We mould plastic toys and small gears, with our own toolroom and assembly lines. We need a remote-controlled robot dinosaur toy, a two-legged tyrannosaur that fires darts, to head next year's range.

1. Volume is 150,000 a year. It is a middle-priced toy, and cost weighs heavily in every choice.
2. On command it glides, walks with visible steps and spins on the spot. It turns its head, opens its mouth, wags its tail, roars and lights its eyes. It also answers a touch on the head.
3. A launcher on its back fires three suction darts, one per command. The child reloads it and sets its elevation. No dart may leave with more than 0.08 J.
4. It must reach 0.2 m/s on a smooth floor, climb a ramp of 1 in 10, and not fall over at any point of its stride.
5. It must fit within 750 mm long, 180 mm wide with the tail straight and 360 mm high with the launcher raised. It may weigh 1.25 kg at most.
6. It runs on our stock lithium-ion pack: 3.7 V, 600 mAh, 48 x 30 x 10 mm, with a two-pole SM plug. The pack comes out to be charged from USB. Play time is 20 minutes.
7. The hand-held remote gives nineteen commands and takes two AAA cells.
8. Children will hold the head or tail while it moves, press the mouth shut, put a finger in it, and lean on its back with 100 N. None of this may hurt them or break it.
9. It is used indoors and dry. It must pass EN 71 and EN IEC 62115. Battery doors open only with a tool, and their screws stay attached.
10. Our toolroom builds plain two-part moulds, without side-moving cores. Assembly is by hand, with screwdrivers and small presses, by people trained in a day.

---

**1. What the brief asks of the machine**

The toy will weigh about 1.1 kg, or 10.8 N. A ramp of 1 in 10 then asks for 1.1 N of push. The hardest loads come from children: 100 N on the back, and any moving part stopped by hand. I therefore put something that yields into the drives that turn the neck, wag the tail, open the jaw and turn the launcher's rotor.

**2. Steps without balancing**

A true walker must bring its weight over one foot at each step. With the feet 100 mm apart that is a sideways shift of 50 mm, with driven hips and balance sensing. That is too dear here.

Instead, both soles stay on the floor and roll. Each foot has a driven 30 mm wheel and a free 12 mm roller, 54 mm ahead of it. Equal wheel speeds give a glide, alternating speeds give steps, and opposite speeds give a spin.

- Each leg is a parallelogram, 76 mm from hip to ankle. A hidden link 18 mm from the thigh's own line keeps the sole level.
- A rocker across the trunk sends one leg back as the other goes forward. On the middle plane the support therefore stays 54 mm long throughout the stride.
- I place the axles so that the centre of mass falls midway, 27 mm from each. Even if it lay as high as the launcher's pivot, 231 mm up, the ramp would move it only 23 mm.
- Pins in arc slots end the swing at 15 degrees each way.

The stride has no motor of its own, which saves a drive. The price is that the way it steps depends on the floor.

**3. Motors where the work is**

Driving the wheels from the trunk would take shafts or belts through a moving hip and ankle. A motor in each foot needs only two wires, led through the hip's hollow 12 mm journal.

One gearbox serves both feet, the neck and the jaw. It has four stages of 35 to 13 teeth, or 52.5 to 1. A size 130 can motor gives 1.2 mN·m at 7,900 rpm.

- Wheel torque: 1.2 x 52.5 x 0.9⁴ = 41 mN·m.
- Push: 0.041 / 0.015 = 2.7 N per wheel, 5.5 N for both, against 1.1 N on the ramp.
- Speed: 150 rpm x 94 mm = 0.24 m/s.

If a child's 100 N tips onto one foot, its drive wheel takes about 50 N. On an overhung 2 mm shaft that is 50 x 5.75 = 288 N·mm, or 366 MPa, enough to bend soft steel. So the wheel's hub also runs in a tube on the inner foot half, and ribs in the outer half cradle the gearbox.

**4. One crank for head and tail**

Separate motors for turning, nodding and wagging would add two drives. One crank does all three, geared down a further 3 to 1.

- Its pin, at 15 mm radius, runs in a slotted lever and swings the neck 25 degrees each way.
- Its drum lifts the head by up to 18 degrees. A head and neck of some 200 g, 0.1 m ahead of the pivot, need 0.2 N·m. That is 7 N at the nod pin, and 35 mN·m on the 5 mm throw. The crank has 110.
- An eccentric with the same throw works a rod to a 15 mm lever, and swings the tail about 20 degrees each way. The tail's links follow freely, up to 8 degrees each.

Stalled, the crank gives 0.29 N·m. At the neck that could become 0.29 / 0.015 x 0.05 = 1 N·m, so the lever drives the neck through four springy fingers that click over at an estimated 0.25 N·m. In the tail rod it would be 58 N, so the rod has a bow of about 1 N/mm, also an estimate. Over the full 10 mm stroke it passes some 10 N.

**5. A mouth that cannot bite**

A cam only pushes the jaw open; a light spring closes it. Fully open, the spring pulls with 1.9 N: 0.095 N/mm x 19.6 mm. Pressed shut against a stalled motor, the cam would push with 0.11 / 0.0027 = 41 N or more. So the jaw gearbox rests on a springy shelf of the skull, which gives way. That rest also gives a little in normal work, and costs some of the jaw's 28 degrees.

**6. Three darts, cocked by the child**

A motor that cocks one spring would also need a dart feed. Here each dart compresses its own spring as it is pushed in, and a latch drops into its neck. The motor only turns the three-bore rotor past a fixed cam, which trips one latch at a time.

- Each spring has 0.5 mm wire, 9 coils of which 7 are active, and a free length of 21 mm, and is pressed to 7.1 mm. It stores ½ x 0.53 x 13.9² = 51 mJ.
- The train is 309 to 1. Stalled, it could put 0.5 N·m, or about 80 N, on a tooth of 0.5 module, and would strip it. A click clutch slips at an estimated 0.09 N·m.
- Squeezed O-rings hold the tilt, from 5 to 35 degrees. Pegs in slots end it at the top. At the bottom the barrel lands on a rib across the trunk's back, 83 mm ahead of the pivot. On the pegs alone, at 10 mm radius, 100 N x 110 mm at the muzzle would put 550 N on each 4 mm ABS peg, or 44 MPa in shear.

**7. Power and command**

The pack lies in a belly bay, and its plug sits above it. Each motor has its own resettable fuse, and the controller keeps the sum under 2.6 A. Infrared is cheaper than radio and needs no radio approval, but it needs a line of sight. The receiver therefore looks out through a dome on top of the head, which also covers the touch foil. The remote has nineteen contact combs on its board, under one silicone keymat.

**8. Shells that two-part moulds can make**

At 150,000 a year every plastic piece is moulded. Bodies are split at their middle plane, so ribs, bosses and pivots all draw sideways. Tail pins and their bores lie on the split, and small windows let the steel form the jaw's spring hook and the gearbox's motor catch.

- ABS for shells, with walls of 1.8 mm on trunk, thighs and skull, and mostly 1.6 mm elsewhere.
- Acetal for gears, linkage and wheels; polyamide for the pressed pinions.
- TPE for claws, hands, tyres and dart cups; PVC for crown and mouth liner.
- Polycarbonate for eye lenses and dome. Polypropylene for dart shafts, which bend and don't snap.

Bought: motors, pack, switches, speaker, pins, O-rings, screws and charging lead. Shafts are cold-formed from wire. Indoors, greased plain bores are enough: at rated load the fastest gear in the four gearboxes slides on its pin at 0.3 m/s, under some 1.3 N.

**9. Making and assembly**

1. Load and close the four gearboxes.
2. Build the feet, then close the thighs round the ankles.
3. On the chassis, fit the neck's gearbox, tail rod, crank, tail connector, neck lever, yoke, stay, rocker, board and battery box.
4. Close the neck core and rings, then the skull round the neck and crown.
5. Build and test-fire the launcher. Lay its lead in the open right upright.
6. Fit legs, arms and uprights to the trunk halves, and close them round the chassis.
7. Plug in the tail; fit pack and door.

There are 78 plain tapping screws and 10 with washer heads, all 2.3 x 8, so one driver bit does nearly everything. For service the trunk opens with five screws from the left, after the launcher's left pivot screw is out.

**10. Check against the brief**

- Moulds: met; no mould has a side core. Volume: not shown. Cost: not costed. Both need cavities, cycle times, assembly hours and part prices worked out before release.
- Assembly by hand after a day's training: to be tested. Most joints are screws, snaps and light presses, but back panels, caps, eye lenses, dome, mouth liner, muzzle ring, rotor barrels and some small parts are glued. The brief names only screwdrivers and small presses, so these joints must become snaps or screws, unless the buyer agrees to gluing; that is still to be asked.
- Movements, roar, eyes and touch: all provided; stepping to be tested on several floors.
- Launcher: met; three darts, one per command, with the elevation set by hand. Whether the O-rings' friction holds it with darts loaded is to be tested. Dart energy: met; 51 mJ stored, against 80.
- Speed: met, 0.24 m/s at rated load against 0.2. Ramp: met on push, 5.5 N against 1.1, and on grip, as the tyres carry half the weight and need a friction of only 0.2; stability to be tested, since the centre of mass must be confirmed by weighing.
- Length: met, 660 of 750 mm with the head lifted. Width: met, 160 of 180 mm, or about 170 mm with the head turned. Height: met, about 320 of 360 mm with darts loaded and launcher raised.
- Mass: about 1.1 kg by estimate, against 1.25; to be confirmed by the same weighing.
- Pack: met; it fits, and comes out to be charged by the USB lead. Twenty minutes allows a mean of 1.8 A. To be tested, because four motors at rated torque take 2.2 A, and speaker and eyes 0.4 A more, which leaves 14 minutes. The mean over a play cycle must be worked out first; above 1.8 A, the controller must rest some motors.
- Remote: met, nineteen keys and two AAA cells.
- Held tail or mouth, or a head held from turning: to be tested; the yielding forces are estimates, and that of the jaw's shelf is still to be worked out. A finger in the mouth: met; only the spring closes on it, with 1.9 N at most. A head held down: missed. The nod has no such relief: held down, the head stalls the crank, which puts 0.29 / 0.005 = 58 N or more on the nod pin, and 17 N or more at the head. The pin therefore needs a preloaded spring behind it, firm at the 7 N of normal work and able to give through the drum's full 10 mm and a little beyond, until the neck lands on its post; its force, and its room in the neck, are still to be worked out. The model below still lacks this spring, and the toy can't be released until it has it. The tail's root keeps an open gap, where I expect a pinch of about 6 N. That hazard stays open: the root must be reshaped or sleeved so that no finger can enter.
- 100 N on the trunk: to be tested. On the muzzle: to be tested too. The rib on the back takes 100 x 110 / 83 = 133 N. The pegs take none, since their slots run on 3 degrees below the rib, which lets the back give 4 mm. The rib stands on the shell itself, between the glued panels, and each half of it carries 66 N. Its foot lies 50 mm out and 29 mm down, so the halves prop each other with 66 x 50 / 29 = 114 N. That leaves 66 x 41 - 114 x 11 = 1,450 N·mm at the shoulder, or some 25 MPa in ABS. The test must show whether the flanks below stand being spread like this, and whether a finger caught between barrel and rib is hurt. It could take the full 133 N, so a guard that keeps fingers out must be added there first; if the flanks spread, they need a tie.
- Tool-only doors with captive screws: met; a threaded washer behind the door keeps each M2.5 screw. EN 71 and EN IEC 62115 as a whole: to be tested.

design.py (build123d, millimetres) builds the pieces and their assembly, and ends with product, the parts list, where each made piece names the folder of its shop programs. Its other words: bodies: what moves as one, the first standing still; joins: how the copies of a body hold; joints: a tree, each at 0 in the pose drawn; flexible: thin and springy; stops: copies that meet at the end of a range; loops: pins that close a linkage; couples: gears, screws, belts and cables; followers: pushed along until they touch; rolls: how it runs on the floor; springs: their two ends; cables: drawn only; order: each copy with the way it comes from, and how far; show: about six seconds of the product at work; along: threaded on before the wire is fixed; beside: lies by the product; limbs: a latch, tab or flap that bends as part of its piece; yearly: how many are made in a year; spec: the ratings, loads, sizes and flows of such a product; drives: what moves each axis; tools: tool points with their payload. Part 1 of 5:

FILE: design.py
"""Remote-controlled robot tyrannosaur with a three-shot dart launcher.

Shells are drawn as seen from the robot's left: X to the tail, Y up, Z to its left, parted at Z = 0.
Flat inner pieces are drawn from above: X to the tail, Y to the robot's right, Z up.
"""

import functools
import math
from itertools import accumulate

from build123d import *


# ---------------------------------------------------------------- moulding and screws
WALL, THIN, DRAFT, BORE_DRAFT = 1.8, 1.6, 1.5, 0.55
SCREW_D, SCREW_LENGTH, SCREW_HOLE, PILOT_D, PILOT_DEPTH = 2.3, 8, 2.5, 1.8, 7.5
BOSS_D, SPIGOT_D, WELL_D, WELL_BORE, WELL_FLOOR = 4.6, 4.0, 7.6, 5.0, 2.6
WASHER_HEAD = 7.5
PLAY, LEAD_IN, FUNNEL = 0.2, 0.3, 0.8  # across a moulded journal; chamfer on what is pushed together, and on what meets out of sight
DOOR_THREAD, DOOR_SCREW_LENGTH, DOOR_SCREW_TIP, DOOR_HOLE, INSERT = 2.5, 6, 3, 2.7, (3.5, 4)  # captive M2.5 screws in brass inserts
RETAINER, RETAINER_ROOM, INSERT_BOSS = (4.5, 0.8), 1.2, 7.2
PLUG_WAY = 4.9  # a window this high, and 2.2 longer than 2 mm a pole, passes a JST PH plug

TRACK, HIP, LEG, ANKLE_HEIGHT = 100, (0, 146), 76, 72
STRIDE, STRIDE_LIMIT = 14, 15
NECK, NECK_SWING = (-92, 175), 25
JAW_PIVOT, HEAD_DROOP, JAW_OPEN, JAW_LIMIT = (-196, 140), 28, 13, 28  # the jaw's limit includes what its gearbox's springy rest gives
SHOULDER, SHOULDER_Z, ARM_ANGLES, ARM_LIMITS = (-87, 147), 51, (-10, 33), (-25, 35)
GUN_PIVOT, GUN_TILT, GUN_LIMITS, ROTOR_ANGLE = (38, 231), 8, (5, 35), 10
TAIL_PIVOT, TAIL_SWING, LINK_BEND, LINK_LIMIT = (72, 162), 19, -1, 8

# ---------------------------------------------------------------- gearbox of feet, neck and jaw
MODULE, BACKLASH, SHIFT = 0.5, 0.07, 0.3
PINION_TEETH, WHEEL_TEETH, CRANK_TEETH = 13, 35, 39
GEAR_STEP = MODULE * (PINION_TEETH + WHEEL_TEETH) / 2
GEAR_FACE, GEAR_HEIGHT, GEAR_LEVEL, FIRST_LEVEL = 2.0, 4.5, 2.35, 2.15
SHAFT_D, SHAFT_LENGTH, GRIP_BORE, FREE_BORE = 2, 24, 1.95, 2.1  # bores that grip a knurl or a captive pin, and that run
CASE_RADIUS, CASE_PLATE, CASE_STEP, CASE_HEIGHT = 10.6, 2.0, 9.7, 13.5
CASE_SCREWS, CASE_EARS = [(-0.5, 6.7), (-0.5, -6.7)], [(-12, 6.5), (-12, -6.5)]
CASE_MIDDLE = 5.75  # from the motor's face back to the middle of motor and gears
MOTOR_D, MOTOR_FLATS, MOTOR_LENGTH = 20, 15, 25  # can motor, size 130

# A sculpted body is a table of sections: the x, y of both ends on the parting face, the depth, then how square each shoulder is and where the crest lies.
# An outline is a list of x, y corners, or of runs that are splined from corner to corner.

# ---------------------------------------------------------------- foot
SHOE = [(-64, 1.5, -64, 27, 19.5, 6, 2.8, 0.4), (-56, 1.5, -56, 31, 22, 7, 2.8, 0.38), (-42, 1.5, -42, 36, 23, 8, 2.7, 0.33), (-26, 1.5, -26, 35, 23.5, 9, 3.2, 0.36),
        (-5, 1.5, -5, 32, 24.2, 10, 5, 0.45), (20, 1.5, 20, 31, 24.2, 10, 5, 0.46), (38, 2, 38, 29, 21, 6, 3.5, 0.46)]
SHIN = [(-50, 22, 46, 22, 17.5, 2.6, 2.2), (-45, 34, 31, 34, 16, 2.6, 2.3), (-39, 44, 19, 44, 14.5, 2.7, 2.5), (-32, 56, 11, 56, 13.5, 2.8, 2.8), (-27, 68, 9, 68, 13, 3, 3.2), (-25, 80, 8, 80, 13, 3, 3.2)]
HEEL_DOME, TOE_X, TONGUE_Y = 15, -64, 8
FOOT_SCREWS = [(-46, 24), (-22, 51), (38, 13)]
FOOT_BANDS = [[(-63.7, 4), (-50, 4), (-51, 38), (-63.7, 38)], [(-27, 24), (-14, 24), (-30, 44), (-40, 41)], [(-33, 4), (-30.5, 4), (-32.5, 24), (-43, 39), (-45, 37.5), (-35, 23)]]
SHOE_PLATE = [[(-16, 4.5)], [(-16, 17), (-6, 22), (12, 23), (30, 20)], [(33, 15)], [(33, 4.5)]]
HEEL_STRIP = [[(5, 55), (12, 42.5), (20, 35)], [(34, 35), (22, 47), (14, 55)]]
AXLE_BUTTON, ANKLE_RING = (-20, 13), (0, 41)
DRIVE_X, TYRE_D, TYRE_BORE, RIM_D, WHEEL_WIDTH = 2, 30, 25.4, 26, 8
ROLLER_X, ROLLER_D = -52, 12  # the centre of mass lies midway between the axles
CRADLE_RIBS = (DRIVE_X - 7, DRIVE_X - 0.5)
WHEEL_HUB_D, HUB_BEARING_D, HUB_BEARING_MOUTH, HUB_BRACE_TOP = 5.4, 7.6, 1.4, 40  # the drive wheel's second bearing
TRUNNION_D, LINK_OFFSET, LINK_THICK = 8, -18, 3
SPUR_PEG = (36, 23.5)
SPUR = [(44, 24, 8), (50, 25.2, 8), (56, 26.3, 7.8), (62, 26.8, 7), (67.5, 26, 6), (71.5, 23, 4.8), (73, 19, 4)]
CLAW = [(-66.5, 20, 9), (-73, 19, 9), (-80, 15.5, 8), (-86, 9.5, 6), (-89, 3.5, 4.4)]
CLAW_SPREAD, CLAW_SHORTER = (11.5, 16), 6

# ---------------------------------------------------------------- thigh, about the hip
THIGH = [(-29, 32, 30, 33, 19, 2.2, 2.2, 0.55), (-44, 19, 42, 19, 25, 2.3, 2.3, 0.6), (-56, -1, 45, -2, 29, 2.4, 2.3, 0.62), (-48, -19, 40, -20, 28, 2.5, 2.1, 0.58), (-42, -36, 28, -37, 25, 2.6, 2, 0.52),
         (-39, -52, 19, -52, 22, 2.7, 2.1, 0.48), (-40, -66, 20, -66, 20.5, 2.8, 2.4, 0.48), (-43, -78, 28, -78, 20.5, 2.8, 2.1, 0.42), (-48, -88, 36, -88, 20.5, 2.8, 1.9, 0.4), (-45, -100, 35, -100, 20.5, 2.8, 1.9, 0.4)]
THIGH_INSIDE = [(5, 4), (5, 4), (5, 4), (5, 4), (5.2, 3.8), (14, 3), (19.5, 2.8), (20.5, 2.7), (20.5, 2.6), (20.5, 2.6)]
THIGH_DOME = 11
SKIRT = [[(-60, -90), (-44, -93.5), (-31, -94.5), (-19, -89), (-5, -84), (9, -84), (19, -89), (27, -97), (45, -92)], [(52, -90)], [(52, -120)], [(-62, -120)]]
PANEL = [[(-62, -3), (-42, 2), (-26, 9), (-12, 0), (-10, -20), (-19, -40), (-27, -60), (-36, -76)], [(-46, -79)], [(-62, -78)]]
SLASHES = [((-48, -12), (-19, -2)), ((-44, -27), (-18, -20)), ((-39, -44), (-24, -43))]
HIP_PLATE = [(-22, 27), (-8, 31), (12, 28), (28, 14), (31, -4), (22, -19), (4, -27), (-3, -20), (-5, -2), (-11, 13)]
HIP_STUDS = [[(-46, 7), (-39, 6), (-38, 11), (-42, 14)], [(-36, 19), (-29, 17), (-25, 23), (-30, 26)]]
RIM_STUDS, RIM_STUD = (108, 78, 48, 18), [(34, -3), (39.5, -5), (39.5, 5), (34, 3)]  # angles about the hip, and the outline
TENDON = [[(21, -40), (13, -52), (12.5, -66), (18, -79)], [(23.5, -79), (17, -66), (16.5, -53)]]
THIGH_SCREWS, PANEL_SCREWS = [(-17, 33), (32, 4), (10, -46), (27, -88)], [(-40, -9), (-30, -54)]
JOURNAL_D, JOURNAL_BORE, HIP_PIN_D, HIP_FLAT = 12, 8, 6, 44.5
ROCKER_PEG, ROCKER_ARM, PEG_D, THIGH_PEG = 18, 36, 5, (-43.4, -85)

# ---------------------------------------------------------------- trunk, about the floor under the hips
TRUNK = [(-104, 134, -86, 207, 41, 2.2, 2.4, 0.58), (-101, 116, -76, 208, 44.5, 2.2, 2.6, 0.6), (-87, 102, -65, 209, 48, 2.2, 2.9, 0.63), (-64, 91, -50, 212, 50, 2.2, 3, 0.65),
         (-36, 85, -31, 214, 51, 2.2, 3, 0.66), (-5, 83, -8, 215, 51, 2.2, 2.9, 0.66), (25, 84, 16, 212, 49, 2.2, 2.7, 0.65), (52, 92, 38, 204, 45, 2.2, 2.5, 0.62),
         (70, 108, 57, 197, 39, 2.2, 2.4, 0.58), (79, 129, 78, 195, 33.5, 2.4, 2.4, 0.5)]
HIP_POCKET = [(-55, 134), (-53, 158), (-40, 176), (-21, 187), (0, 190), (21, 186), (38, 175), (47, 154), (48, 126), (30, 96), (-38, 96)]
BACK_PATCHES = [[(-78, 188), (-55, 187), (-48, 204), (-47, 220), (-68, 220), (-70, 204)], [(-49, 188), (-28, 193), (-23, 206), (-22, 220), (-40, 220), (-42, 205)],
                [(-20, 196), (-1, 197), (2, 208), (2, 220), (-15, 220), (-16, 207)]]
BELT = [[(-95, 113), (-97, 126), (-76, 131), (-74, 138), (-61, 139), (-61, 130), (-78, 122)], [(56, 128), (57, 146), (74, 148), (72, 128), (64, 119)]]
CREASE = [(-82, 185.5), (-61, 168), (-43, 184.5), (-43.6, 185.2), (-61, 170.5), (-81.4, 186.2)]
VENTS, VENT_SLOPE, VENT_HALF = [(-78, 97), (-73, 94.5), (-68, 92.5)], -25, 9
TRUNK_SCREWS, TRUNK_PEG = [(-35, 96), (-88, 111), (7.5, 205), (60, 180), (57, 116)], (-44, 208.5)
SHOULDER_PAD, SHOULDER_WALL, SHOULDER_STOP, SHOULDER_PIN_D = 44, 5, 7.5, 3
UPRIGHT = [(-28, -40, 14, -47, 18, 2.8, 2.8), (-19.5, -21, 12.2, -24.5, 14, 2.8, 2.8), (-11, -2, 10.5, -2, 9.5, 2.8, 2.8)]
UPRIGHT_Z, UPRIGHT_SCREWS, UPRIGHT_PATCH = 23, [(-15, -35), (3, -39)], [(-20, -38), (8, -42), (4, -9), (-2, -9)]
TILT_PEG, TILT_PEG_D, TILT_JOURNAL, TILT_BEARING, ARM_JOURNAL = (10, 240), 4, 7, 6.1, 6
TILT_CORD, ARM_CORD, RING_SQUEEZE, RING_ROOM = 2, 1.5, 0.22, 1.25  # friction rings
BARREL_REST = [(-53, 189), (-49.8, 189), (-43.5, 204.5), (-43, 219.13), (-46.2, 219.32), (-46.7, 204.5)]  # its top meets the barrel at the lowest tilt
BARREL_REST_FRONT = [(180, -1), (230, -1), (230, 7), (212, 46), (189, 58), (180, 58)]  # y, z
TILT_SPARE = 3  # how much further down the tilt's slots run, so that the rest takes the load and not the pegs

# ---------------------------------------------------------------- chassis and linkage, seen from above
DECK, DECK_THICK, DECK_HALF, DECK_STUBS, DECK_RIBS, STUB_D = 122, 2, 32, (-58, 20), (-5, 11), 4
SOCKET_DEPTHS = (5, 9, 14)  # cored to the trunk's wall: the deck's two, and the stay's
CRANK_RADIUS, CRANK_THROW, CRANK_ANGLE, DRUM_D, CRANK_PIN_LENGTH = 15, 5, 7, 30, 12
CRANK_X = NECK[0] + round(CRANK_RADIUS / math.sin(math.radians(NECK_SWING)), 1)
CRANK_FOOT, CRANK_FACE, CRANK_JOURNAL, CRANK_PAD, DRUM_TOP = 127, 6.3, (10, 16), (22, 3.8), 23
ECCENTRIC_D, EYE_D, FLANGE = 31, 37, (35, 1.5)
ROD_LEVEL, ROD_THICK, ROD_WEB, ROD_RAMP, ROD_RISE = DECK + DECK_RIBS[1] + 0.1, 2.6, 8, (36, 60), 8.6
BOW_X, BOW_RADIUS, BOW_DEPTH, BOW_THICK = 79, 7.5, 31, 2.2
SENSOR, SENSOR_HOLES, SENSOR_TRAVEL, SENSOR_PRESS = (12.8, 6.5, 5.8), [(-3.25, 5), (3.25, 5)], 2, 1.4
DRIVE_HEADING, TAIL_LEVER, ROCKER_THICK = -15, 15, 4
NECK_POST, NECK_JOURNAL, TOP_JOURNAL, YOKE_THICK = 13, 9, 6, 4
LEVER_LEVEL, LEVER_THICK, LEVER_HUB, DETENT_RADII, DETENT_NOTCHES = 156.5, 3.2, 7, (7.8, 8.4), 24
STAY_HUB, STAY_THICK, STAY_FLAT = 4.2, 2.2, 2.4
NOD_PIN_D, NOD_PIN_DROP, NOD_PIN_LENGTH, NOD_LIFT, NOD_STOP = 4, 29, 45, 18, -1
BOARD_LEVEL, BOARD_HOLES, BOARD_SIZE = 173, [(-22, -27), (-22, 27), (38, -27), (38, 27)], (70, 64)
BOARD_PLUGS = {"battery": (37, -12), "left foot": (16, -27), "right foot": (16, 27), "neck": (-22, -14), "speaker": (-9, -27), "head": (-22, 6), "launcher": (37, 14)}
SPEAKER_X, SPEAKER_D, SPEAKER_WIRES = -73, 27, (-63, -20)
BAY_LEVEL, BAY_X, BAY_HALF, BAY_DEPTH, BAY_DECK = 86, (-24, 32), 17.3, 19, 41
BAY_SCREWS, DOOR_SCREW, BAY_WIRES, BAY_WINDOW = [(-14, 11), (26, 0)], (36.5, 10), (20.4, 0), (11.2, 17.2, 3.9)
SWITCH, SWITCH_AT, SWITCH_PITCH, SWITCH_LEVER, SWITCH_TRAVEL = (6.7, 12.7, 6.4), (36.4, -6), 4.7, 3.9, 2.2
PACK, PACK_PAD, PACK_SEAT, PLUG, PLUG_X = (48, 30, 10), (40, 20, 2), 11.45, (24, 8.6, 5.8), -3
CHARGER, CHARGER_LEAD = (32, 17, 9), 120

# ---------------------------------------------------------------- arm, about the shoulder
UPPER_ARM = [(-13, 0, 13, 0, 9), (-15, -10, 8, -12, 8.5), (-18.5, -21, -3, -24, 7.5), (-22, -35, -10, -38, 6.5)]
FOREARM = [(-22, -46, -10, -30, 9.5), (-31, -35, -22, -24, 8), (-39, -26, -34, -19, 7.5), (-48.5, -22, -41.5, -12, 9.5)]
ELBOW, WRIST, HAND_TILT, HAND_HUB = (-16, -38), (-45, -17), -14, (18, 8)
ARM_STRIPE = [(3, 3), (6, -2), (-2, -10), (-8, -20), (-12, -30), (-16, -28), (-12, -17), (-6, -5)]
FINGERS = [((-5, -1), (-37, -11)), ((-5, 1), (-37, 4)), ((-10, 1), (-22, 19))]

# ---------------------------------------------------------------- neck, about its pivot
RINGS = [[(-72, -38, -74, 12, 23.5), (-58, -37.5, -62, 17, 25.5), (-45, -36.5, -51, 20, 26.8)],
         [(-44.7, -35.5, -50.7, 19, 25.8), (-36, -35, -41.5, 23, 28), (-28, -34.5, -33, 26, 29.8)],
         [(-27.7, -33.5, -32.7, 25, 28.8), (-19, -32.5, -23, 29.5, 31.2), (-11.3, -31, -14.4, 32, 32.4)]]
RING_SCREWS, RING_PEGS = [(-57, -26.5), (-37, -24), (-19, -20.5)], [(-58, -6), (-39, -3), (-20, 0)]
RING_PATCHES = [[(-62, 2), (-55, 2), (-58, 20), (-68, 20)], [(-43, 6), (-36, 6), (-38, 28), (-46, 28)], [(-24, 7), (-16, 7), (-19, 34), (-29, 34)]]
NECK_CORE = [(-85.5, -31, -85.5, 6, 20), (-77, -33, -77, 8, 20.5), (-58, -34, -60, 13.5, 22), (-37, -31.5, -41, 19.5, 24), (-18, -28, -20, 26, 27.5), (0, -28.5, 0, 29.2, 33), (12, -27, 12, 26.6, 31)]
CORE_SCREWS, HEAD_PEGS = [(-70, 1), (-27, 15)], [(-81.5, -20), (-81.5, -5)]
HEAD_BOARD_AT, HEAD_BOARD, HARNESS_PITCH = (-72, -15), (26, 20, 1.6), 2.4
HEAD_SOCKETS = {"jaw": (-6, 5.7), "crown": (4, 5.7), "left eye": (4.5, -0.5), "right eye": (-4.5, -0.5), "harness": (0, -6.5)}

# ---------------------------------------------------------------- head, about the jaw's pivot
HEAD = [(-83, -5.5, -83, 9, 11.5, 4, 3.2, 0.35), (-74, -5, -74, 15, 13.2, 4, 2.7, 0.32), (-59, -4, -59, 25.5, 17.5, 4, 2.3, 0.28), (-42, -3, -42, 33.5, 22.5, 4, 2.3, 0.26),
        (-20, -6, -20, 39.5, 26.5, 3.5, 2.4, 0.32), (2, -11, 4, 41, 28, 3, 2.5, 0.4), (15, -14, 26, 35.5, 27.5, 2.6, 2.5, 0.46), (24, -14, 44, 29, 25, 2.3, 2.3, 0.5)]
NOSE_DOME, CROWN_PROUD, CROWN_WALL, CROWN_TIP = 4, 0.6, 2.2, -78.5
CROWN_LINE = [(-100, 6), (-76, 12), (-53, 18.5), (-20, 26), (0, 27.5), (16, 28), (32, 32), (48, 33.5), (64, 35), (82, 38.8), (100, 43)]
HORN = [(-62, 7, -62, 14, 7, 2, 2, 0.5, 14), (-45, 10, -45, 20, 11.5, 2, 2, 0.5, 18), (-20, 13, -20, 25, 15.5, 2, 2, 0.5, 23), (0, 16, 0, 29, 17.5, 2, 2, 0.5, 25),
        (18, 17.5, 18, 31, 18, 2, 2, 0.5, 25.5), (40, 21, 40, 32, 12.5, 2, 2, 0.5, 30), (58, 25, 58, 31.5, 8, 2, 2, 0.5, 32), (63, 26.5, 63, 31, 6.5, 2, 2, 0.5, 33)]
HORN_TIP = [(61, 27, 61, 30.5, 5.5, 2, 2, 0.5, 33), (66, 25.3, 66, 31.6, 7.5, 2, 2, 0.5, 33.5), (72, 24.5, 72, 32.2, 8.5, 2, 2, 0.5, 34.5), (80, 27, 80, 31, 6, 2, 2, 0.5, 36.5)]
HORN_RIBS, CROWN_SCALES = 26, [(-64, 17), (-64, 45), (-31, 45), (-28, 27), (-53, 21)]
NOSE_PLATE = [(-80, -1), (-66, -1), (-66, 2), (-70, 5.5), (-67, 9), (-67, 16), (-80, 16)]  # from above
DOME_AT, DOME = (-1, 33), (30, 16, 15.5)
RECEIVER_X, DOME_WIRES = -17, 18  # under the dome
CROWN_POSTS, CROWN_SHELF = [(-46, 17.6, 31.4), (-7, 25.2, 35.4)], 1.5  # x, foot and top
LENS_TABS = [(-60, -56), (-17, -13)]
EYE = [[(-75, 4.5)], [(-74, 7), (-50, 14.5), (-32, 19.3), (-14, 21), (0, 19.5)], [(9, 15.5)], [(8, 13), (-5, 13.8), (-18, 10.8), (-39, 7)]]
BROW = [[(-44, 15), (-32, 20.6), (-14, 23), (1, 21.5), (13, 15.5)], [(8, 15)], [(-14, 18)]]
EYE_BOARD_AT, EYE_BOARD_TILT, EYE_BOARD_Z, EYE_BOARD, EYE_POSTS, EYE_WIRES = (-44, 10.9), 12, 9, (34, 12, 1), 12.2, 6.2
MOUTH = [(-47.5, -18), (-46.5, -5), (-38, 2.4), (9, 2.4), (12.4, -1.2), (13, -18)]
CHEEK_D, CHEEK_Z, CAP_D, CAP_PEG = 24, (22.2, 26.2, 30), 18, 4
SKULL_SCREWS = [(-67, 0.3), (19, -7), (31, 24)]
JAW = [(-70, -12, -70, 12, 7, 3, 3, 0.5, 9), (-58, -15, -58, 15, 8.5, 3, 3, 0.5, 9), (-44, -18, -44, 18, 13, 3.2, 3.2, 0.5, 4), (-28, -21, -28, 21, 28, 4, 4, 0.5, -12.5),
       (-12, -21.6, -12, 21.6, 26, 4, 4, 0.5, -12.5), (-2, -21.6, -2, 21.6, 23, 4, 4, 0.5, -12.5)]
JAW_RIM = [(-100, -11), (-45, -11), (-38, -2), (-32, 7), (-27, 7), (-14, 2.4), (-4, 0), (3, 0), (30, -9)]
JAW_SEAMS = range(-64, -10, 9)
LINER = [(-81, 0), (-77, 9), (-68, 12.6), (-58, 15.2), (-48.5, 17), (-46, 10), (-46, -10), (-48.5, -17), (-58, -15.2), (-68, -12.6), (-77, -9)]
THROAT, THROAT_HALF = [(-47, 0), (-45.1, 0), (-38.1, 9), (-35.5, 13), (-37.2, 14), (-47, 1.8)], 15.5
TEETH, LINER_PEGS = [(-77.5, 3), (-72, 8.6), (-65, 10.9), (-58, 12.7), (-51, 14.1)], [(-68, 0), (-52, 0)]
JAW_CAM, CAM_RADIUS, CAM_THROW, JAW_PAD, JAW_PAD_RADIUS = (-16, 14), 7, 2.7, (-11.3, 0.5), 10
CASE_REST_X, CASE_REST_D = -4.5, 2
JAW_HOOK, SKULL_HOOK = (-31, -3), (-31, 21.5)

# ---------------------------------------------------------------- tail, each part about its front pivot
TAIL_ROOT = [(-8, -25, -8, 25, 24), (4, -27, 4, 26.5, 26), (40, -26.5, 40, 23, 24.5), (68, -22.5, 68, 18, 20.5), (80, -22, 80, 17, 19.5)]
ROOT_NOSE = [[(5, 32), (4.5, 15), (-2, 8), (-6, 0), (-2, -8), (4.5, -15)], [(5, -32)], [(-14, -32)], [(-14, 32)]]
ROOT_END, ROOT_CAP, ROOT_SCREWS, ROOT_PATCH = (74, -2.5), (56, -6), [(22, 15), (22, -17), (51, 10)], [(22, 30), (34, 6), (66, 12), (60, 30)]
TAIL_HALVES = [19.5, 17.5, 15.2, 12.8, 10.4]  # half the height at the rear of the root and of each link
LINK_PITCH, LINK_DROP, LINK_LAP, LINK_SCREW, TAIL_PIN_D = 34, 4.5, 6, 11, 3
TIP = [(-4, 6.7), (6, 6.9), (12, 9.6), (19, 13), (26, 14), (32, 12.8), (60, 7.8), (87, 2.8)]
TIP_DROOP, TIP_SCREW, TIP_COLLAR = 8, 30, (19, 23)
BULKHEADS, TONGUE, TONGUE_HALF, TAIL_JOURNAL = (12, 38), (14, 21), 10.6, 4

# ---------------------------------------------------------------- launcher, about its pivot
GUN_OUTSIDE = [(-97, 17.15), (-89, 17.2), (-88.96, 18.8), (-87.5, 18.8), (-87.2, 19.7), (-85, 19.7), (-84.5, 19), (-60, 18.3), (-59.5, 19), (-57.5, 19), (-57, 18.3), (-42, 18), (-39.5, 16.2),
               (-36, 16.2), (-34, 18), (-23, 17.8), (-22.5, 17), (-19, 17), (-18.5, 17.6), (-16, 17.6), (-15.5, 16.8), (17, 16.6), (18, 17.2), (31, 17), (34, 14)]
GUN_INSIDE = [(-97.6, 15.5), (-88, 15.5), (-86, 17), (-60, 16.5), (-42.3, 16.3), (-39.9, 14.5), (-35, 14.5), (-33, 15.8), (-25, 15.8), (-23, 15.1), (30, 15.1), (32.3, 13)]
GUN_FLUTES = [(-82, -62, (-15, -10.5)), (-82, -62, (-7, -2)), (-82, -62, (2, 7)), (-82, -62, (10.5, 15)), (-32, -26, (-5, -1.5)), (-32, -26, (1.5, 5)), (-32, -26, (8, 11)), (-32, -26, (13, 15)),
              (-55, -45, (-13, -8)), (-55, -45, (-3.5, 3.5)), (20, 29, (-12.5, -10)), (20, 29, (-7, -4.5)), (20, 29, (4.5, 7)), (20, 29, (10, 12.5))]
GUN_SCREWS, TRUNNION_BARREL = [(-51.5, 11.3), (-29, -11.6), (24, 0)], 28
BORE_CIRCLE, BORE_D, ROTOR_D, ROTOR_JOINT, BARREL_LENGTH, MUZZLE_RING = 16, 4.3, 26, 84, 30, 89
DART_D, DART_NECK, DART_KNOB, DART_LENGTH, CUP_D = 4, 2.8, 9, 61, 11
GUN_MOTOR, GUN_PINION_TEETH, GUN_WHEEL_TEETH, ROTOR_SHAFT_LENGTH, ROTOR_SHAFT_HEAD = 34.6, 10, 26, 26.5, (3.4, 0.8)
INPUT_LEVEL, INPUT_FACE, SECOND_LEVEL, LAYSHAFT_LEVEL = 8, 1.5, 11.3, 6.4  # ahead of the motor's face
INDEX_AT, INDEX_BLOCK, INDEX_BLADE, INDEX_PEGS, LOBE_REACH = (-70, 14.5), (7, 2.9, 4), 10, (1.5, 5.5), 14.4  # the index switch and the rotor's lobes
LATCH_THICK, LATCH_SKEW, LATCH_ROOT, LATCH_REACH, LATCH_PUSH, LATCH_PRELOAD = 1.6, 0.3, (10.4, 80), 15.1, 1.45, 0.2
CHAMBER_DEPTH, PLUNGER_HEAD, ROTOR_SEAT = 19, 3, 13
CLUTCH_RADII, CLUTCH_NOTCHES, CLUTCH_THICK = (9.25, 10.35), 12, 3.2

# ---------------------------------------------------------------- remote: X from its front, Z out of its face
REMOTE = [(24, 24.5), (38, 25.5), (64, 24), (85, 21.5), (106, 18.5), (127, 14.5), (134, 12.8)]
REMOTE_TOP, REMOTE_BOTTOM, FASCIA_Z = 8.3, 14, (6.4, 8)
FASCIA = [(7.2, 0), (11.2, 11.5), (21, 18.6), (38, 22), (60, 20.5), (80, 15.5), (96, 9.5), (103, 0)]
KEYS = [(16.5, 0, 5.5, 11), (25, 0, 5.5, 11), (33.5, 0, 5.5, 11), (68, 0, 6, 11), (92, 0, 4.5, 13)]
SIDE_KEYS = [(24, 13, 9.5, 5), (36.5, 14.5, 10.5, 7), (67, 12, 6, 7.5), (78, 9.5, 8, 6.5)]
PAD_AT, PAD_RADII, ROUND_KEYS, LAMP_AT = 51.5, (5.6, 11), [(51.5, 7.4), (82, 8.6)], 10.8
GRILLE, GRILLE_PITCH, GRILLE_RIBS = (14.2, 19.2), 2.1, 9
FASCIA_SCREWS, FASCIA_HEEL, REMOTE_SCREWS = [(15.8, 9.2), (15.8, -9.2)], (98.8, 0), [(128, 0)]
MAT_STUDS, MAT_END = [(10.9, 4.6), (30, 8.2), (47, 16), (58, 14.5), (86.5, 7)], 96
MAT_THICK, SKIRT_RUN, SKIRT_THICK, KEY_TRAVEL, CONTACT_D = 1, 0.9, 0.35, 0.8, 3.2
CELL_BAY, CELL_GAP, CELL_Z, CELL_DOOR_SCREWS = (34, 84), 11, -7, [(28, 0), (90, 0)]
DIODE_D, DIODE_LENGTH, DIODE_PITCH, DIODE_LANDS = 3, 5.3, 2.54, 10.4  # T-1 package


# ---------------------------------------------------------------- sculpted bodies
def arch(ax, ay, bx, by, depth, na, nb, crest, base, lean, tip):
    """A section that stands on the line a to b at height base and rises by depth, highest at the fraction crest.
    na, nb: 2 is an ellipse, 6 nearly square. lean is the draft of its flanks, tip that of its plane."""
    a, b = Vector(ax, ay), Vector(bx, by)
    top, up, quarters = a + (b - a) * crest, Vector(0, 0, 1) + (b - a).normalized().cross(Vector(0, 0, tip)), []
    for foot, power in ((a, na), (b, nb)):
        q = power / (power - 1)
        reach = (math.cos(math.pi / 6) ** q + 0.5 ** q) ** (1 / q)
        flank, corner, draft = 2 * reach - math.sqrt(3), reach / (math.cos(math.pi / 6) + 0.5), min(lean * depth / (foot - top).length, 0.4)
        quarters.append([top + (foot - top) * (run * (1 - draft * rise)) + up * (base + depth * rise) for run, rise in ((1, 0), (1, flank), (corner, corner), (flank, 1))])
    poles = quarters[0] + quarters[1][::-1]
    return Wire([Edge.make_bspline(poles, [0, 0, 0, 1, 2, 3, 4, 5, 6, 6, 6], 2), Edge.make_line(poles[-1], poles[0])])


def even(rows, count):
    """Rows at even steps, on curves that pass through the given ones without overshooting them."""
    steps = [math.hypot((math.dist(a[:2], b[:2]) + math.dist(a[2:4], b[2:4])) / 2, b[4] - a[4], b[8] - a[8]) for a, b in zip(rows, rows[1:])]
    rates = [[(v - u) / h for u, v in zip(a, b)] for a, b, h in zip(rows, rows[1:], steps)]
    slopes = [rates[0], *([2 * p * q / (p + q) if p * q > 0 else 0 for p, q in zip(a, b)] for a, b in zip(rates, rates[1:])), rates[-1]]
    out = []
    for i in range(count):
        s, k = i * sum(steps) / (count - 1), 0
        while k < len(steps) - 1 and s > steps[k]:
            s, k = s - steps[k], k + 1
        t, h = s / steps[k], steps[k]
        out.append([(1 + 2 * t) * (1 - t) ** 2 * a + t * (1 - t) ** 2 * h * p + t * t * (3 - 2 * t) * b + t * t * (t - 1) * h * q for a, b, p, q in zip(rows[k], rows[k + 1], slopes[k], slopes[k + 1])])
    return out


def filled(rows):
    """Rows (ax, ay, bx, by, depth, na, nb, crest, base) with what is left off: ellipses, highest in the middle, on z = 0."""
    return [[*r, *(2, 2, 0.5, 0)[len(r) - 5:]] for r in rows]


def slants(rows):
    """For each row: how much longer a way through the wall is at a, at b and at the crest than the wall is thick."""
    out = []
    for k, r in enumerate(rows):
        p, q = rows[max(k - 1, 0)], rows[min(k + 1, len(rows) - 1)]
        across = Vector(r[2] - r[0], r[3] - r[1]).normalized()
        rails = [Vector(q[i] - p[i], q[i + 1] - p[i + 1]) for i in (0, 2)]
        ahead = [max(abs(across.cross(v).Z), 1e-6) for v in rails]
        out.append([*(min(v.length / h, 4) for v, h in zip(rails, ahead)), min(math.hypot(1, (q[4] + q[8] - p[4] - p[8]) / (sum(ahead) / 2)), 4)])
    return out


def hull(rows, inset=0.0, start=None, end=None, count=14, ruled=False):
    """Half a smooth body, on z = 0, through rows. start, end: None leaves that end open, 0 closes it flat, a length closes it with a dome.
    With inset: the room inside, which runs past the parting face and, behind a full wall, past an open end."""
    rows, sink = filled(rows) if ruled else even(filled(rows), count), max(inset, 0) / 2
    moved = []
    for r, (sa, sb, sc) in zip(rows, slants(rows)):
        u, span = Vector(r[2] - r[0], r[3] - r[1]).normalized() * inset, math.dist(r[:2], r[2:4])
        moved.append([r[0] + u.X * sa, r[1] + u.Y * sa, r[2] - u.X * sb, r[3] - u.Y * sb, r[4] - inset * sc + sink, r[5], r[6], (r[7] * span - inset * sa) / (span - inset * (sa + sb)), r[8] - sink])
    rows = moved
    for way, dome in ((1, start), (-1, end)):
        rows = rows[::way]
        r, s = rows[:2]
        out = Vector(r[3] - r[1], r[0] - r[2]).normalized()
        ahead = out.dot(Vector(r[0] + r[2] - s[0] - s[2], r[1] + r[3] - s[1] - s[3])) / 2
        if dome:
            top = Vector(r[0], r[1]) + Vector(r[2] - r[0], r[3] - r[1]) * r[7]
            closing = min(max((math.dist(s[:2], s[2:4]) / math.dist(r[:2], r[2:4]) - 1) * (dome - inset) / abs(ahead), 0), 0.4)
            begun = closing / (1 - closing)  # the dome carries on the body's slope
            for f in (0.96, 0.87, 0.74, 0.56, 0.36, 0.14):
                rise = (dome - inset) * (math.sqrt(1 - f * f * (1 - begun ** 2)) - begun) / (1 - begun)
                a, b = (top + (Vector(*p) - top) * f + out * math.copysign(rise, ahead) for p in (r[:2], r[2:4]))
                rows.insert(0, [a.X, a.Y, b.X, b.Y, (r[4] - sink) * f + sink, *r[5:]])
        else:
            rows[0] = [u + (u - v) * (max(inset - 1, 0) if dome is None else -inset) / abs(ahead) for u, v in zip(r, s)]
        rows = rows[::way]
    if start or end:
        rows = even(rows, count + 6 * bool(start) + 6 * bool(end))
    slope = math.tan(math.radians(DRAFT))
    tips = [math.copysign(slope, ahead) * (1 - 2 * k / (len(rows) - 1)) for k in range(len(rows))]
    return Solid.make_loft([arch(*r, slope * max(s[:2]), tip) for r, s, tip in zip(rows, slants(rows), tips)], ruled)


def contour(points, z=0.0, grow=0.0):
    """A closed outline at height z, grown outward. points: a list of runs, each a spline from one corner to the next; or one smooth run all round."""
    runs = points if isinstance(points[0], list) else [points]
    ring = [Vector(*p) for run in runs for p in run]
    turn = math.copysign(1, sum(p.cross(q).Z for p, q in zip(ring, ring[1:] + ring[:1])))
    moved = []
    for p, q, r in zip(ring[-1:] + ring, ring, ring[1:] + ring[:1]):
        m, n = (v.normalized().cross(Vector(0, 0, turn)) for v in (q - p, r - q))
        moved.append(q + (m + n) * (grow / max(1 + m.dot(n), 0.25)) + Vector(0, 0, z))
    if runs is not points:
        return Wire([Edge.make_spline(moved, periodic=True, parameters=[0, *accumulate((q - p).length for p, q in zip(ring, ring[1:] + ring[:1]))])])
    firsts, moved = [0, *accumulate(map(len, runs))], moved + moved[:1]
    return Wire([Edge.make_line(moved[i], moved[j]) if j == i + 1 else Edge.make_spline(moved[i:j + 1]) for i, j in zip(firsts, firsts[1:])])


def corners(*points):
    return [[p] for p in points]


def prism(points, z0, z1, grow=0.0, draft=0.0):
    """The outline drawn from z0 to z1; it narrows by draft on the way."""
    if not draft:
        return Solid.extrude(Face(contour(points, z0, grow)), (0, 0, z1 - z0))
    return Solid.make_loft([contour(points, z0, grow), contour(points, z1, grow - abs(z1 - z0) * math.tan(math.radians(draft)))], True)


def post(x, y, d, z0, z1, draft=0.7):
    """A round post that is d across at z1, and widens by draft toward z0."""
    plane, high = Plane((x, y, z0), z_dir=(0, 0, z1 - z0)), abs(z1 - z0)
    return Solid.make_cone(d / 2 + high * math.tan(math.radians(draft)), d / 2, high, plane) if draft else Solid.make_cylinder(d / 2, high, plane)


def rib(x0, y0, x1, y1, z0, z1, draft=0.7):
    """A block that has these sizes at z1, and widens by draft toward z0."""
    return prism(corners((x0, y0), (x1, y0), (x1, y1), (x0, y1)), z1, z0, draft=-draft)


def web(a, b, thick, z0, z1):
    """A rib from the point a to the point b."""
    return Pos(*a) * Rot(0, 0, math.degrees(math.atan2(b[1] - a[1], b[0] - a[0]))) * rib(0, -thick / 2, math.dist(a, b), thick / 2, z0, z1)


def upright_prism(points, half):
    """An outline of x, z corners, drawn half to each side of y = 0."""
    return Plane.XZ.location * prism(corners(*points), -half, half)


def turned(profile, axis=Axis.Z):
    """A body of revolution from corners (radius, height) about Z, or (length, radius) about X."""
    return Solid.revolve(Face(Wire.make_polygon([(a, 0, b) if axis == Axis.Z else (a, -b, 0) for a, b in profile])), 360, axis)


def peg(x, y, d, z0, z1, draft=BORE_DRAFT, lead=LEAD_IN):
    """A post with a lead-in at its end, z1."""
    high, r = abs(z1 - z0), d / 2
    return Plane((x, y, z0), z_dir=(0, 0, z1 - z0)).location * turned([(0, 0), (r + high * math.tan(math.radians(draft)), 0), (r, high - lead), (r - lead, high), (0, high)])


def seat(x, y, d, z0, z1):
    """A through hole with a lead-in at both ends."""
    r = d / 2
    return Pos(x, y) * turned([(0, z0), (r + LEAD_IN, z0), (r, z0 + LEAD_IN), (r, z1 - LEAD_IN), (r + LEAD_IN, z1), (0, z1)])


def funnel(x, y, d, mouth, way, lead=FUNNEL):
    """The lead-in at the mouth of a hole that is d across and runs that way."""
    return post(x, y, d - 0.2, mouth - 0.1 * way, mouth + way * (lead + 0.1), 45)


def flipped(shape):
    return shape.mirror(Plane.XY)


def polar(radius, angle, about=(0, 0)):
    return (about[0] + radius * math.cos(math.radians(angle)), about[1] + radius * math.sin(math.radians(angle)))


def within(point, outline):
    ring = [p for run in outline for p in run] if isinstance(outline[0], list) else outline
    return sum((p[1] > point.Y) != (q[1] > point.Y) and point.X < p[0] + (point.Y - p[1]) * (q[0] - p[0]) / (q[1] - p[1]) for p, q in zip(ring, ring[1:] + ring[:1])) % 2


def scale_plate(point, normal, along, pitch, pull, number):
    """A low six-sided plate. Where the skin is steep, its top lies uphill, so that its lower flank leaves the mould."""
    facing, sunk = normal.dot(pull), 0.35
    high = min(0.45, 0.55 * pitch * math.tan(math.asin(min(facing, 0.9)) - 0.03) - sunk)
    if high < 0.15:
        return []
    seat, run = Plane(point, x_dir=along - normal * along.dot(normal), z_dir=normal), (high + sunk) / math.tan(min(math.asin(min(facing, 1)) - 0.03, 1.1))
    foot = [seat.from_local_coords((*polar(pitch * (0.52 + 0.03 * math.sin(7 * number + 2.4 * k)), 60 * k), -sunk)) for k in range(6)]
    shrink = (run + 0.4) / (0.87 * pitch)
    apex = point - normal * sunk + (pull - normal * facing + along * 1e-3).normalized() * ((run - 0.4) / 2 / shrink)
    apex -= normal * (normal.dot(apex - point) + sunk)
    return [Solid.make_loft([Wire.make_polygon(foot), Wire.make_polygon([p + (apex - p) * shrink + normal * (high + sunk) for p in foot])], True)]


def scales(form, a, b, outline, pitch, pull=(0, 0, 1)):
    """Reptile scales on form, inside outline, in rows round the line a to b."""
    skin, a, b, out = max(form.faces(), key=lambda f: f.area * (f.geom_type != GeomType.PLANE)), Vector(*a), Vector(*b), []
    along = (b - a).normalized()
    side, ring = Vector(0, 0, 1).cross(along), [p for run in outline for p in run] if isinstance(outline[0], list) else outline
    for row in range(int((b - a).length / (0.87 * pitch)) + 1):
        centre = a + along * (row * 0.87 * pitch)
        for way in (1, -1):
            angle, step, edge = 0, 0.5 if row % 2 else (1 - way) / 2, max(way * side.dot(Vector(*p)) for p in ring)
            while abs(angle) < 1.5:
                hits = [h for h in skin.find_intersection_points(Axis(centre, Vector(0, 0, math.cos(angle)) + side * math.sin(angle))) if h[0].Z > 0]
                if not hits or way * side.dot(hits[0][0]) > edge:
                    break
                point, normal = hits[0]
                if not step and point.Z > 0.55 * pitch and within(point, outline):
                    out += scale_plate(point, normal, along, pitch, Vector(pull), len(out))
                angle, step = angle + way * (step or 1) * pitch * abs(normal.dot((point - centre).normalized())) / (point - centre).length, 0
    return out


def other_hand(piece):
    with BuildPart() as part:
        add(flipped(piece))
    return part.part


# ---------------------------------------------------------------- screw bosses between two halves
def bosses(points, d=BOSS_D):
    return [post(x, y, d, 70, -2) for x, y in points]


def hollow(room, *kept):
    """Takes the room out of the part that is being built, and leaves the bosses and ribs standing in it."""
    add(room.cut(*kept) if kept else room, mode=Mode.SUBTRACT)


def screw_wells(points):
    """Counterbores from outside, each with its screw hole and a recess for the other half's spigot."""
    add([hole for x, y in points for hole in (post(x, y, WELL_BORE, 70, WELL_FLOOR), post(x, y, SCREW_HOLE, -1, 4, 0), post(x, y, SPIGOT_D + 0.2, -1, 1, 0))], mode=Mode.SUBTRACT)


def pilot(x, y, mouth, way=1, depth=PILOT_DEPTH):
    """The cored hole that a tapping screw cuts its thread in."""
    return post(x, y, PILOT_D - 0.02 * depth, mouth - 0.1 * way, mouth + way * depth, BORE_DRAFT)


def screw_pilots(points):
    add([peg(x, y, SPIGOT_D, 0, -0.9, 0) for x, y in points])
    add([pilot(x, y, -0.9) for x, y in points], mode=Mode.SUBTRACT)


def screw_seats(points, wells):
    (screw_wells if wells else screw_pilots)(points)


def screwed_half(shell, mid_wall, points, wells):
    """Both halves of a body are one shell but for their screw seats; the one with the wells has wider bosses, which reach to the middle of its wall."""
    with BuildPart() as part:
        add(shell)
        if wells:
            add(mid_wall & Compound([boss.split(Plane.XY) for boss in bosses(points, WELL_D)]))
        screw_seats(points, wells)
    return part.part


def insert_seat(x, y, mouth, way):
    """Room for a door screw's retaining washer, and the hole for the brass insert behind it."""
    floor = mouth + way * RETAINER_ROOM
    return [post(x, y, RETAINER[0] + 0.3, mouth - 0.1 * way, floor, BORE_DRAFT), post(x, y, INSERT[0], mouth, floor + way * (INSERT[1] + 1), 0)]


def plug_window(poles, z0, z1):
    """Passes a lead with its JST PH plug on."""
    return block(-poles - 1.1, poles + 1.1, -PLUG_WAY / 2, PLUG_WAY / 2, z0, z1)


def notched_wheel(radii, count):
    """The outline of a wheel over whose notches springy fingers click."""
    with BuildSketch() as sketch:
        Circle(radii[1])
        with PolarLocations(radii[0] + 1.5 * math.sqrt(2), count):
            Rectangle(3, 3, 45, mode=Mode.SUBTRACT)
    return sketch.sketch


def click_finger(radii, play, tip, root):
    """A springy finger along z, whose ridge lies in a notch of that wheel."""
    ridge, heel = radii[0] + play, radii[1] + 0.25
    section = [(ridge, 0.1), (heel, 0.1 + heel - ridge), (heel, 2.4), (heel + 1.2, 2.4)]
    return prism(corners(*section, *((x, -y) for x, y in section[::-1])), tip, root, draft=-BORE_DRAFT)


def gear(teeth, z0, z1, shift, phase=0.0):
    """Involute teeth of module 0.5 and 20 degrees, one of them at the angle phase."""
    pitch, involute = MODULE * teeth / 2, lambda r: math.tan(a := math.acos(min(base / r, 1))) - a
    base, tip, root = pitch * math.cos(math.radians(20)), pitch + MODULE * (0.95 + shift), pitch - MODULE * (1.25 - shift)
    thick = MODULE * (math.pi / 2 + 2 * shift * math.tan(math.radians(20))) - BACKLASH
    radii = (root, (max(root, base) + tip) / 2, tip)
    halves = [math.degrees(thick / (2 * pitch) + involute(pitch) - involute(r)) for r in radii]
    flanks = [[(*polar(r, phase + 360 * k / teeth + side * half), z0) for r, half in zip(radii, halves)][::-side] for k in range(teeth) for side in (-1, 1)]
    edges = [e for flank, after in zip(flanks, flanks[1:] + flanks[:1]) for e in (Edge.make_three_point_arc(*flank), Edge.make_line(flank[-1], after[0]))]
    return Solid.extrude(Face(Wire(edges)), (0, 0, z1 - z0))


def rod(a, b, d0, d1=None):
    """A cylinder or cone from the point a to the point b."""
    a, b = Vector(a), Vector(b)
    return Solid.make_cone(d0 / 2, d1 / 2, (b - a).length, Plane(a, z_dir=b - a)) if d1 else Solid.make_cylinder(d0 / 2, (b - a).length, Plane(a, z_dir=b - a))


def block(x0, x1, y0, y1, z0, z1):
    return Solid.make_box(x1 - x0, y1 - y0, z1 - z0, Plane((x0, y0, z0)))


def arc_slot(centre, radius, angle, half, width, z0, z1):
    """A slot with round ends that runs half degrees to each side of angle."""
    side = lambda r: [(*polar(r, angle + k * half, centre), z0) for k in (-1, 0, 1)]
    outer, inner = side(radius + width / 2), side(radius - width / 2)
    caps = [Edge.make_three_point_arc(outer[i], (*polar(width / 2, angle + k * (half + 90), polar(radius, angle + k * half, centre)), z0), inner[i]) for i, k in ((0, -1), (2, 1))]
    return Solid.extrude(Face(Wire([Edge.make_three_point_arc(*outer), caps[1], Edge.make_three_point_arc(*inner), caps[0]])), (0, 0, z1 - z0))


def oval(x, y, a, b, count=12):
    return [(x + a * math.cos(2 * math.pi * k / count), y + b * math.sin(2 * math.pi * k / count)) for k in range(count)]


# ================================================================ bought parts
def make_screw():
    with BuildPart() as part:
        add(turned([(0, -SCREW_LENGTH), (0.25, -SCREW_LENGTH), (SCREW_D / 2, 1.84 - SCREW_LENGTH), (SCREW_D / 2, 0), (2.2, 0), (2.2, 1.1), (1.45, 1.9), (0, 1.9)]))
        add([block(-1.1, 1.1, -0.25, 0.25, 0.9, 2), block(-0.25, 0.25, -1.1, 1.1, 0.9, 2)], mode=Mode.SUBTRACT)
    return part.part


def make_washer_screw():
    with BuildPart() as part:
        add(make_screw())
        Cylinder(WASHER_HEAD / 2, 0.6, align=(Align.CENTER, Align.CENTER, Align.MIN))
    return part.part


def make_door_screw():
    """Captive screw: only its tip has a thread, and the retaining washer turns loose on the thin shank above it, so that undoing it lifts the door."""
    r, shank = DOOR_THREAD / 2, DOOR_SCREW_TIP - DOOR_SCREW_LENGTH
    with BuildPart() as part:
        add(turned([(0, -DOOR_SCREW_LENGTH), (r - 0.3, -DOOR_SCREW_LENGTH), (r, 0.3 - DOOR_SCREW_LENGTH), (r, shank), (0.9, shank), (0.9, 0), (2.25, 0), (2.25, 1.1), (1.45, 1.9), (0, 1.9)]))
        add([block(-1.1, 1.1, -0.25, 0.25, 0.9, 2), block(-0.25, 0.25, -1.1, 1.1, 0.9, 2)], mode=Mode.SUBTRACT)
    return part.part


def threaded_ring(d, length):
    """Tapped M2.5; the thread is drawn at its full diameter."""
    with BuildPart() as part:
        Cylinder(d / 2, length, align=(Align.CENTER, Align.CENTER, Align.MAX))
        Hole(DOOR_THREAD / 2)
    return part.part


def make_retaining_washer():
    return threaded_ring(*RETAINER)


def make_insert():
    return threaded_ring(*INSERT)


def dowel(d, length):
    """ISO 2338."""
    with BuildPart() as part:
        Cylinder(d / 2, length, align=(Align.CENTER, Align.CENTER, Align.MIN))
        chamfer(part.edges().filter_by(GeomType.CIRCLE), 0.2)
    return part.part


def make_gear_pin():
    return dowel(SHAFT_D, 14)


def make_roller_axle():
    return dowel(SHAFT_D, 18)


def make_link_pin():
    return dowel(3, 16)


def make_crank_pin():
    """ISO 8741: the grooved half sits in the crank, and the plain half runs in the slot; the grooves are not drawn."""
    return dowel(3, CRANK_PIN_LENGTH)


def make_nod_pin():
    return dowel(NOD_PIN_D, NOD_PIN_LENGTH)


def can(z0, z1, grow=0.0, draft=0.0):
    """The section of a size 130 motor at z1; it widens by draft toward z0."""
    return post(0, 0, MOTOR_D + 2 * grow, z0, z1, draft) & rib(-MOTOR_FLATS / 2 - grow, -20, MOTOR_FLATS / 2 + grow, 20, z0, z1, draft)


def make_motor_can():
    with BuildPart() as part:
        add([can(-MOTOR_LENGTH, 0), post(0, 0, 6, 0, 1.6, 0), post(0, 0, 10, -MOTOR_LENGTH, -MOTOR_LENGTH - 2, 0)])
        add(post(0, 0, SHAFT_D + 0.06, -MOTOR_LENGTH - 1, 2, 0), mode=Mode.SUBTRACT)
    return part.part


def make_motor_shaft():
    with BuildPart() as part:
        add(peg(0, 0, SHAFT_D, -MOTOR_LENGTH - 0.9, 9.5, 0))
    return part.part

# ================================================================ gearbox: the motor's face on z = 0, gear pin and output shaft along +x
def case_outline(z0, z1, inset=0.0, draft=0.7):
    with BuildPart() as part:
        with BuildSketch(Plane.XY.offset(z0)):
            with Locations((2 * GEAR_STEP, 0)):
                Circle(CASE_RADIUS - inset)
            with Locations(((2 * GEAR_STEP - 5.5 + inset) / 2, 0)):
                Rectangle(2 * GEAR_STEP + 5.5 - inset, 2 * (CASE_RADIUS - inset))
        extrude(amount=z1 - z0, taper=draft)
    return part.part


def catch_window(lap=0.0):
    """The way of the steel that forms the motor's catch."""
    return rib(-MOTOR_FLATS / 2 - 0.08 - lap, -2.5 - lap, -4.6 + lap, 2.5 + lap, CASE_PLATE + 1, -MOTOR_LENGTH - 0.15 - lap, BORE_DRAFT)


def make_gearbox_base():
    """Holds the gear pin, the output shaft and, by a collar and a catch, the motor; two ears screw it to its link."""
    plate, flat, rear = case_outline(0, CASE_PLATE, draft=0), -MOTOR_FLATS / 2, -MOTOR_LENGTH - 0.15
    barb = [(flat - 0.5, rear), (flat + 0.7, rear), (flat + 0.7, rear - 0.4), (flat - 0.3, rear - 2), (flat - 0.5, rear - 2)]
    with BuildPart() as part:
        with BuildSketch():
            with Locations((-3.4, 0)):
                RectangleRounded(24, 22.4, 4)
        extrude(amount=CASE_PLATE)
        add([plate, can(0, -4.5, 1.05, 1) - block(MOTOR_FLATS / 2 - 1.5, 12, -12, 12, -6, -1.8)])  # the collar is cut back beside the tyre
        add([post(x, y, BOSS_D - 0.2, 1, CASE_STEP) for x, y in CASE_SCREWS])
        add(post(2 * GEAR_STEP, 0, 4.8, 1, FIRST_LEVEL + GEAR_LEVEL - 0.15, 0))  # carries the second gear
        add(post(GEAR_STEP, 0, 4.2, 1, -1.3, 0))  # closes the gear pin's seat
        add([can(-6, 0, 0.03), can(-5, -2.9, 0.03, 10), post(0, 0, 6.2, -1, 3, 0), post(GEAR_STEP, 0, GRIP_BORE, -0.5, 3, 0), post(2 * GEAR_STEP, 0, FREE_BORE, -1, 6, 0)], mode=Mode.SUBTRACT)
        add([rib(flat - 1.6, -2.2, flat - 0.07, 2.2, 0, rear - 2, BORE_DRAFT) & block(-20, flat - 0.07, -9, 9, -30, 1), upright_prism(barb, 2.1)])
        add(catch_window(), mode=Mode.SUBTRACT)
        add([pilot(x, y, CASE_STEP, -1) for x, y in CASE_SCREWS] + [post(x, y, SCREW_HOLE, -1, 3, 0) for x, y in CASE_EARS], mode=Mode.SUBTRACT)
    return part.part


def lid_form(inset):
    return case_outline(CASE_PLATE - inset, CASE_HEIGHT - 1.6 * inset, 1.25 * inset) - rib(-9, -15, 4.2 + 1.3 * inset, 15, 20, CASE_STEP + 1.6 * (1 - inset))


def make_gearbox_lid():
    """Keeps the grease in, and is the second bearing of pin and shaft."""
    outside, inside = lid_form(0), lid_form(1)
    with BuildPart() as part:
        add(outside)
        hollow(inside, post(GEAR_STEP, 0, 5, CASE_HEIGHT, FIRST_LEVEL + 2 * GEAR_LEVEL + GEAR_HEIGHT + 0.15, 0))
        add(post(GEAR_STEP, 0, 4.2, CASE_HEIGHT - 1, CASE_HEIGHT + 0.9, 0))  # keeps the gear pin in
        add([post(x, y, SCREW_HOLE, 5, 15, 0) for x, y in CASE_SCREWS] + [post(k * GEAR_STEP, 0, FREE_BORE, 5, CASE_HEIGHT + 0.1, 0) for k in (1, 2)] + [post(0, 0, 3, 5, 15, 0)], mode=Mode.SUBTRACT)
    return part.part


def pinion(teeth, length):
    """Pressed on a knurl."""
    with BuildPart() as part:
        add(gear(teeth, 0, length, SHIFT))
        add(seat(0, 0, GRIP_BORE, 0, length), mode=Mode.SUBTRACT)
    return part.part


def compound_gear(wheel_teeth, pinion_teeth, face=GEAR_FACE, height=GEAR_HEIGHT):
    with BuildPart() as part:
        add([gear(wheel_teeth, 0, face, -SHIFT, 180 + 180 / wheel_teeth), gear(pinion_teeth, face, height, SHIFT)])
        add(seat(0, 0, FREE_BORE, 0, height), mode=Mode.SUBTRACT)
    return part.part


def output_gear(teeth):
    with BuildPart() as part:
        add([gear(teeth, 0, GEAR_FACE + 0.2, -SHIFT, 180 + 180 / teeth), post(0, 0, 5, 0, 2.55, 0)])
        add(seat(0, 0, GRIP_BORE, 0, 2.55), mode=Mode.SUBTRACT)
    return part.part


def make_pinion():
    return pinion(PINION_TEETH, 4)


def make_crank_pinion():
    return pinion(PINION_TEETH, CRANK_FACE - 0.6)


def make_compound_gear():
    return compound_gear(WHEEL_TEETH, PINION_TEETH)


def make_output_gear():
    return output_gear(WHEEL_TEETH)


def shaft_profile(length, head=SHAFT_D, high=0.0):
    """Corners (radius, height) of a bevelled shaft, with a head on top if one is given."""
    r, bevel = SHAFT_D / 2, 0.2
    return [(0, 0), (r - bevel, 0), (r, bevel), *([(r, length), (head / 2, length)] if high else []), (head / 2, length + high - bevel), (head / 2 - bevel, length + high), (0, length + high)]


def make_output_shaft():
    """Knurled at both ends, where the gear and the wheel, pinion or cam are pressed on."""
    with BuildPart() as part:
        add(turned(shaft_profile(SHAFT_LENGTH)))
    return part.part


# ================================================================ foot: the floor at y = 0, the ankle above the origin
DRIVE = (DRIVE_X, TYRE_D / 2)
ROLLER = (ROLLER_X, ROLLER_D / 2)
FOOT_EARS = [(DRIVE_X - 2 * GEAR_STEP + x, TYRE_D / 2 + y) for x, y in CASE_EARS]
LINK_PIN = (LINK_OFFSET, ANKLE_HEIGHT)


@functools.cache
def foot_form(inset):
    return hull(SHOE, inset, start=0, end=HEEL_DOME) + hull(SHIN, inset, count=10)


def foot_openings(grow=0.0):
    """Slots for both wheels and the claws' tongue, and the hole for the spur."""
    slots = [rib(x - reach - grow, -2, x + reach + grow, 5, -1, WHEEL_WIDTH / 2 + 0.8 + grow) for x, reach in ((DRIVE_X, 12), (ROLLER_X, ROLLER_D / 2 + 0.5))]
    tongue = rib(TOE_X - 2, TONGUE_Y - 0.1 - grow, TOE_X + 3, TONGUE_Y + 2.1 + grow, -1, 10.2 + grow, BORE_DRAFT)
    return [*slots, tongue, rod((SPUR[0][0] - 1, SPUR[0][1] - 0.2, 0), (*SPUR[2][:2], 0), SPUR[0][2] + 0.4 + 2 * grow)]


def cradle(x, way):
    """A rib above (1) or below (-1) the gearbox, which takes the wheel's load from the case into the shoe."""
    near, far = (DRIVE[1] + way * reach for reach in (CASE_RADIUS + 0.1, 25))
    return rib(x - 0.5, min(near, far), x + 0.5, max(near, far), 40, CASE_MIDDLE + 0.1, BORE_DRAFT)


def hub_bearing():
    """A tube that reaches over the drive wheel's hub, so that the wheel is carried on both sides; a rib braces it between sole and instep."""
    bore, mouth = WHEEL_HUB_D + PLAY, HUB_BEARING_MOUTH
    braced = post(*DRIVE, HUB_BEARING_D, 40, mouth) + rib(DRIVE_X - 0.5, 2, DRIVE_X + 0.5, HUB_BRACE_TOP, 40, CASE_MIDDLE + 0.1, BORE_DRAFT)
    return braced.cut(post(*DRIVE, bore, 41, mouth - 0.1, -BORE_DRAFT), funnel(*DRIVE, bore, mouth, 1, LEAD_IN))
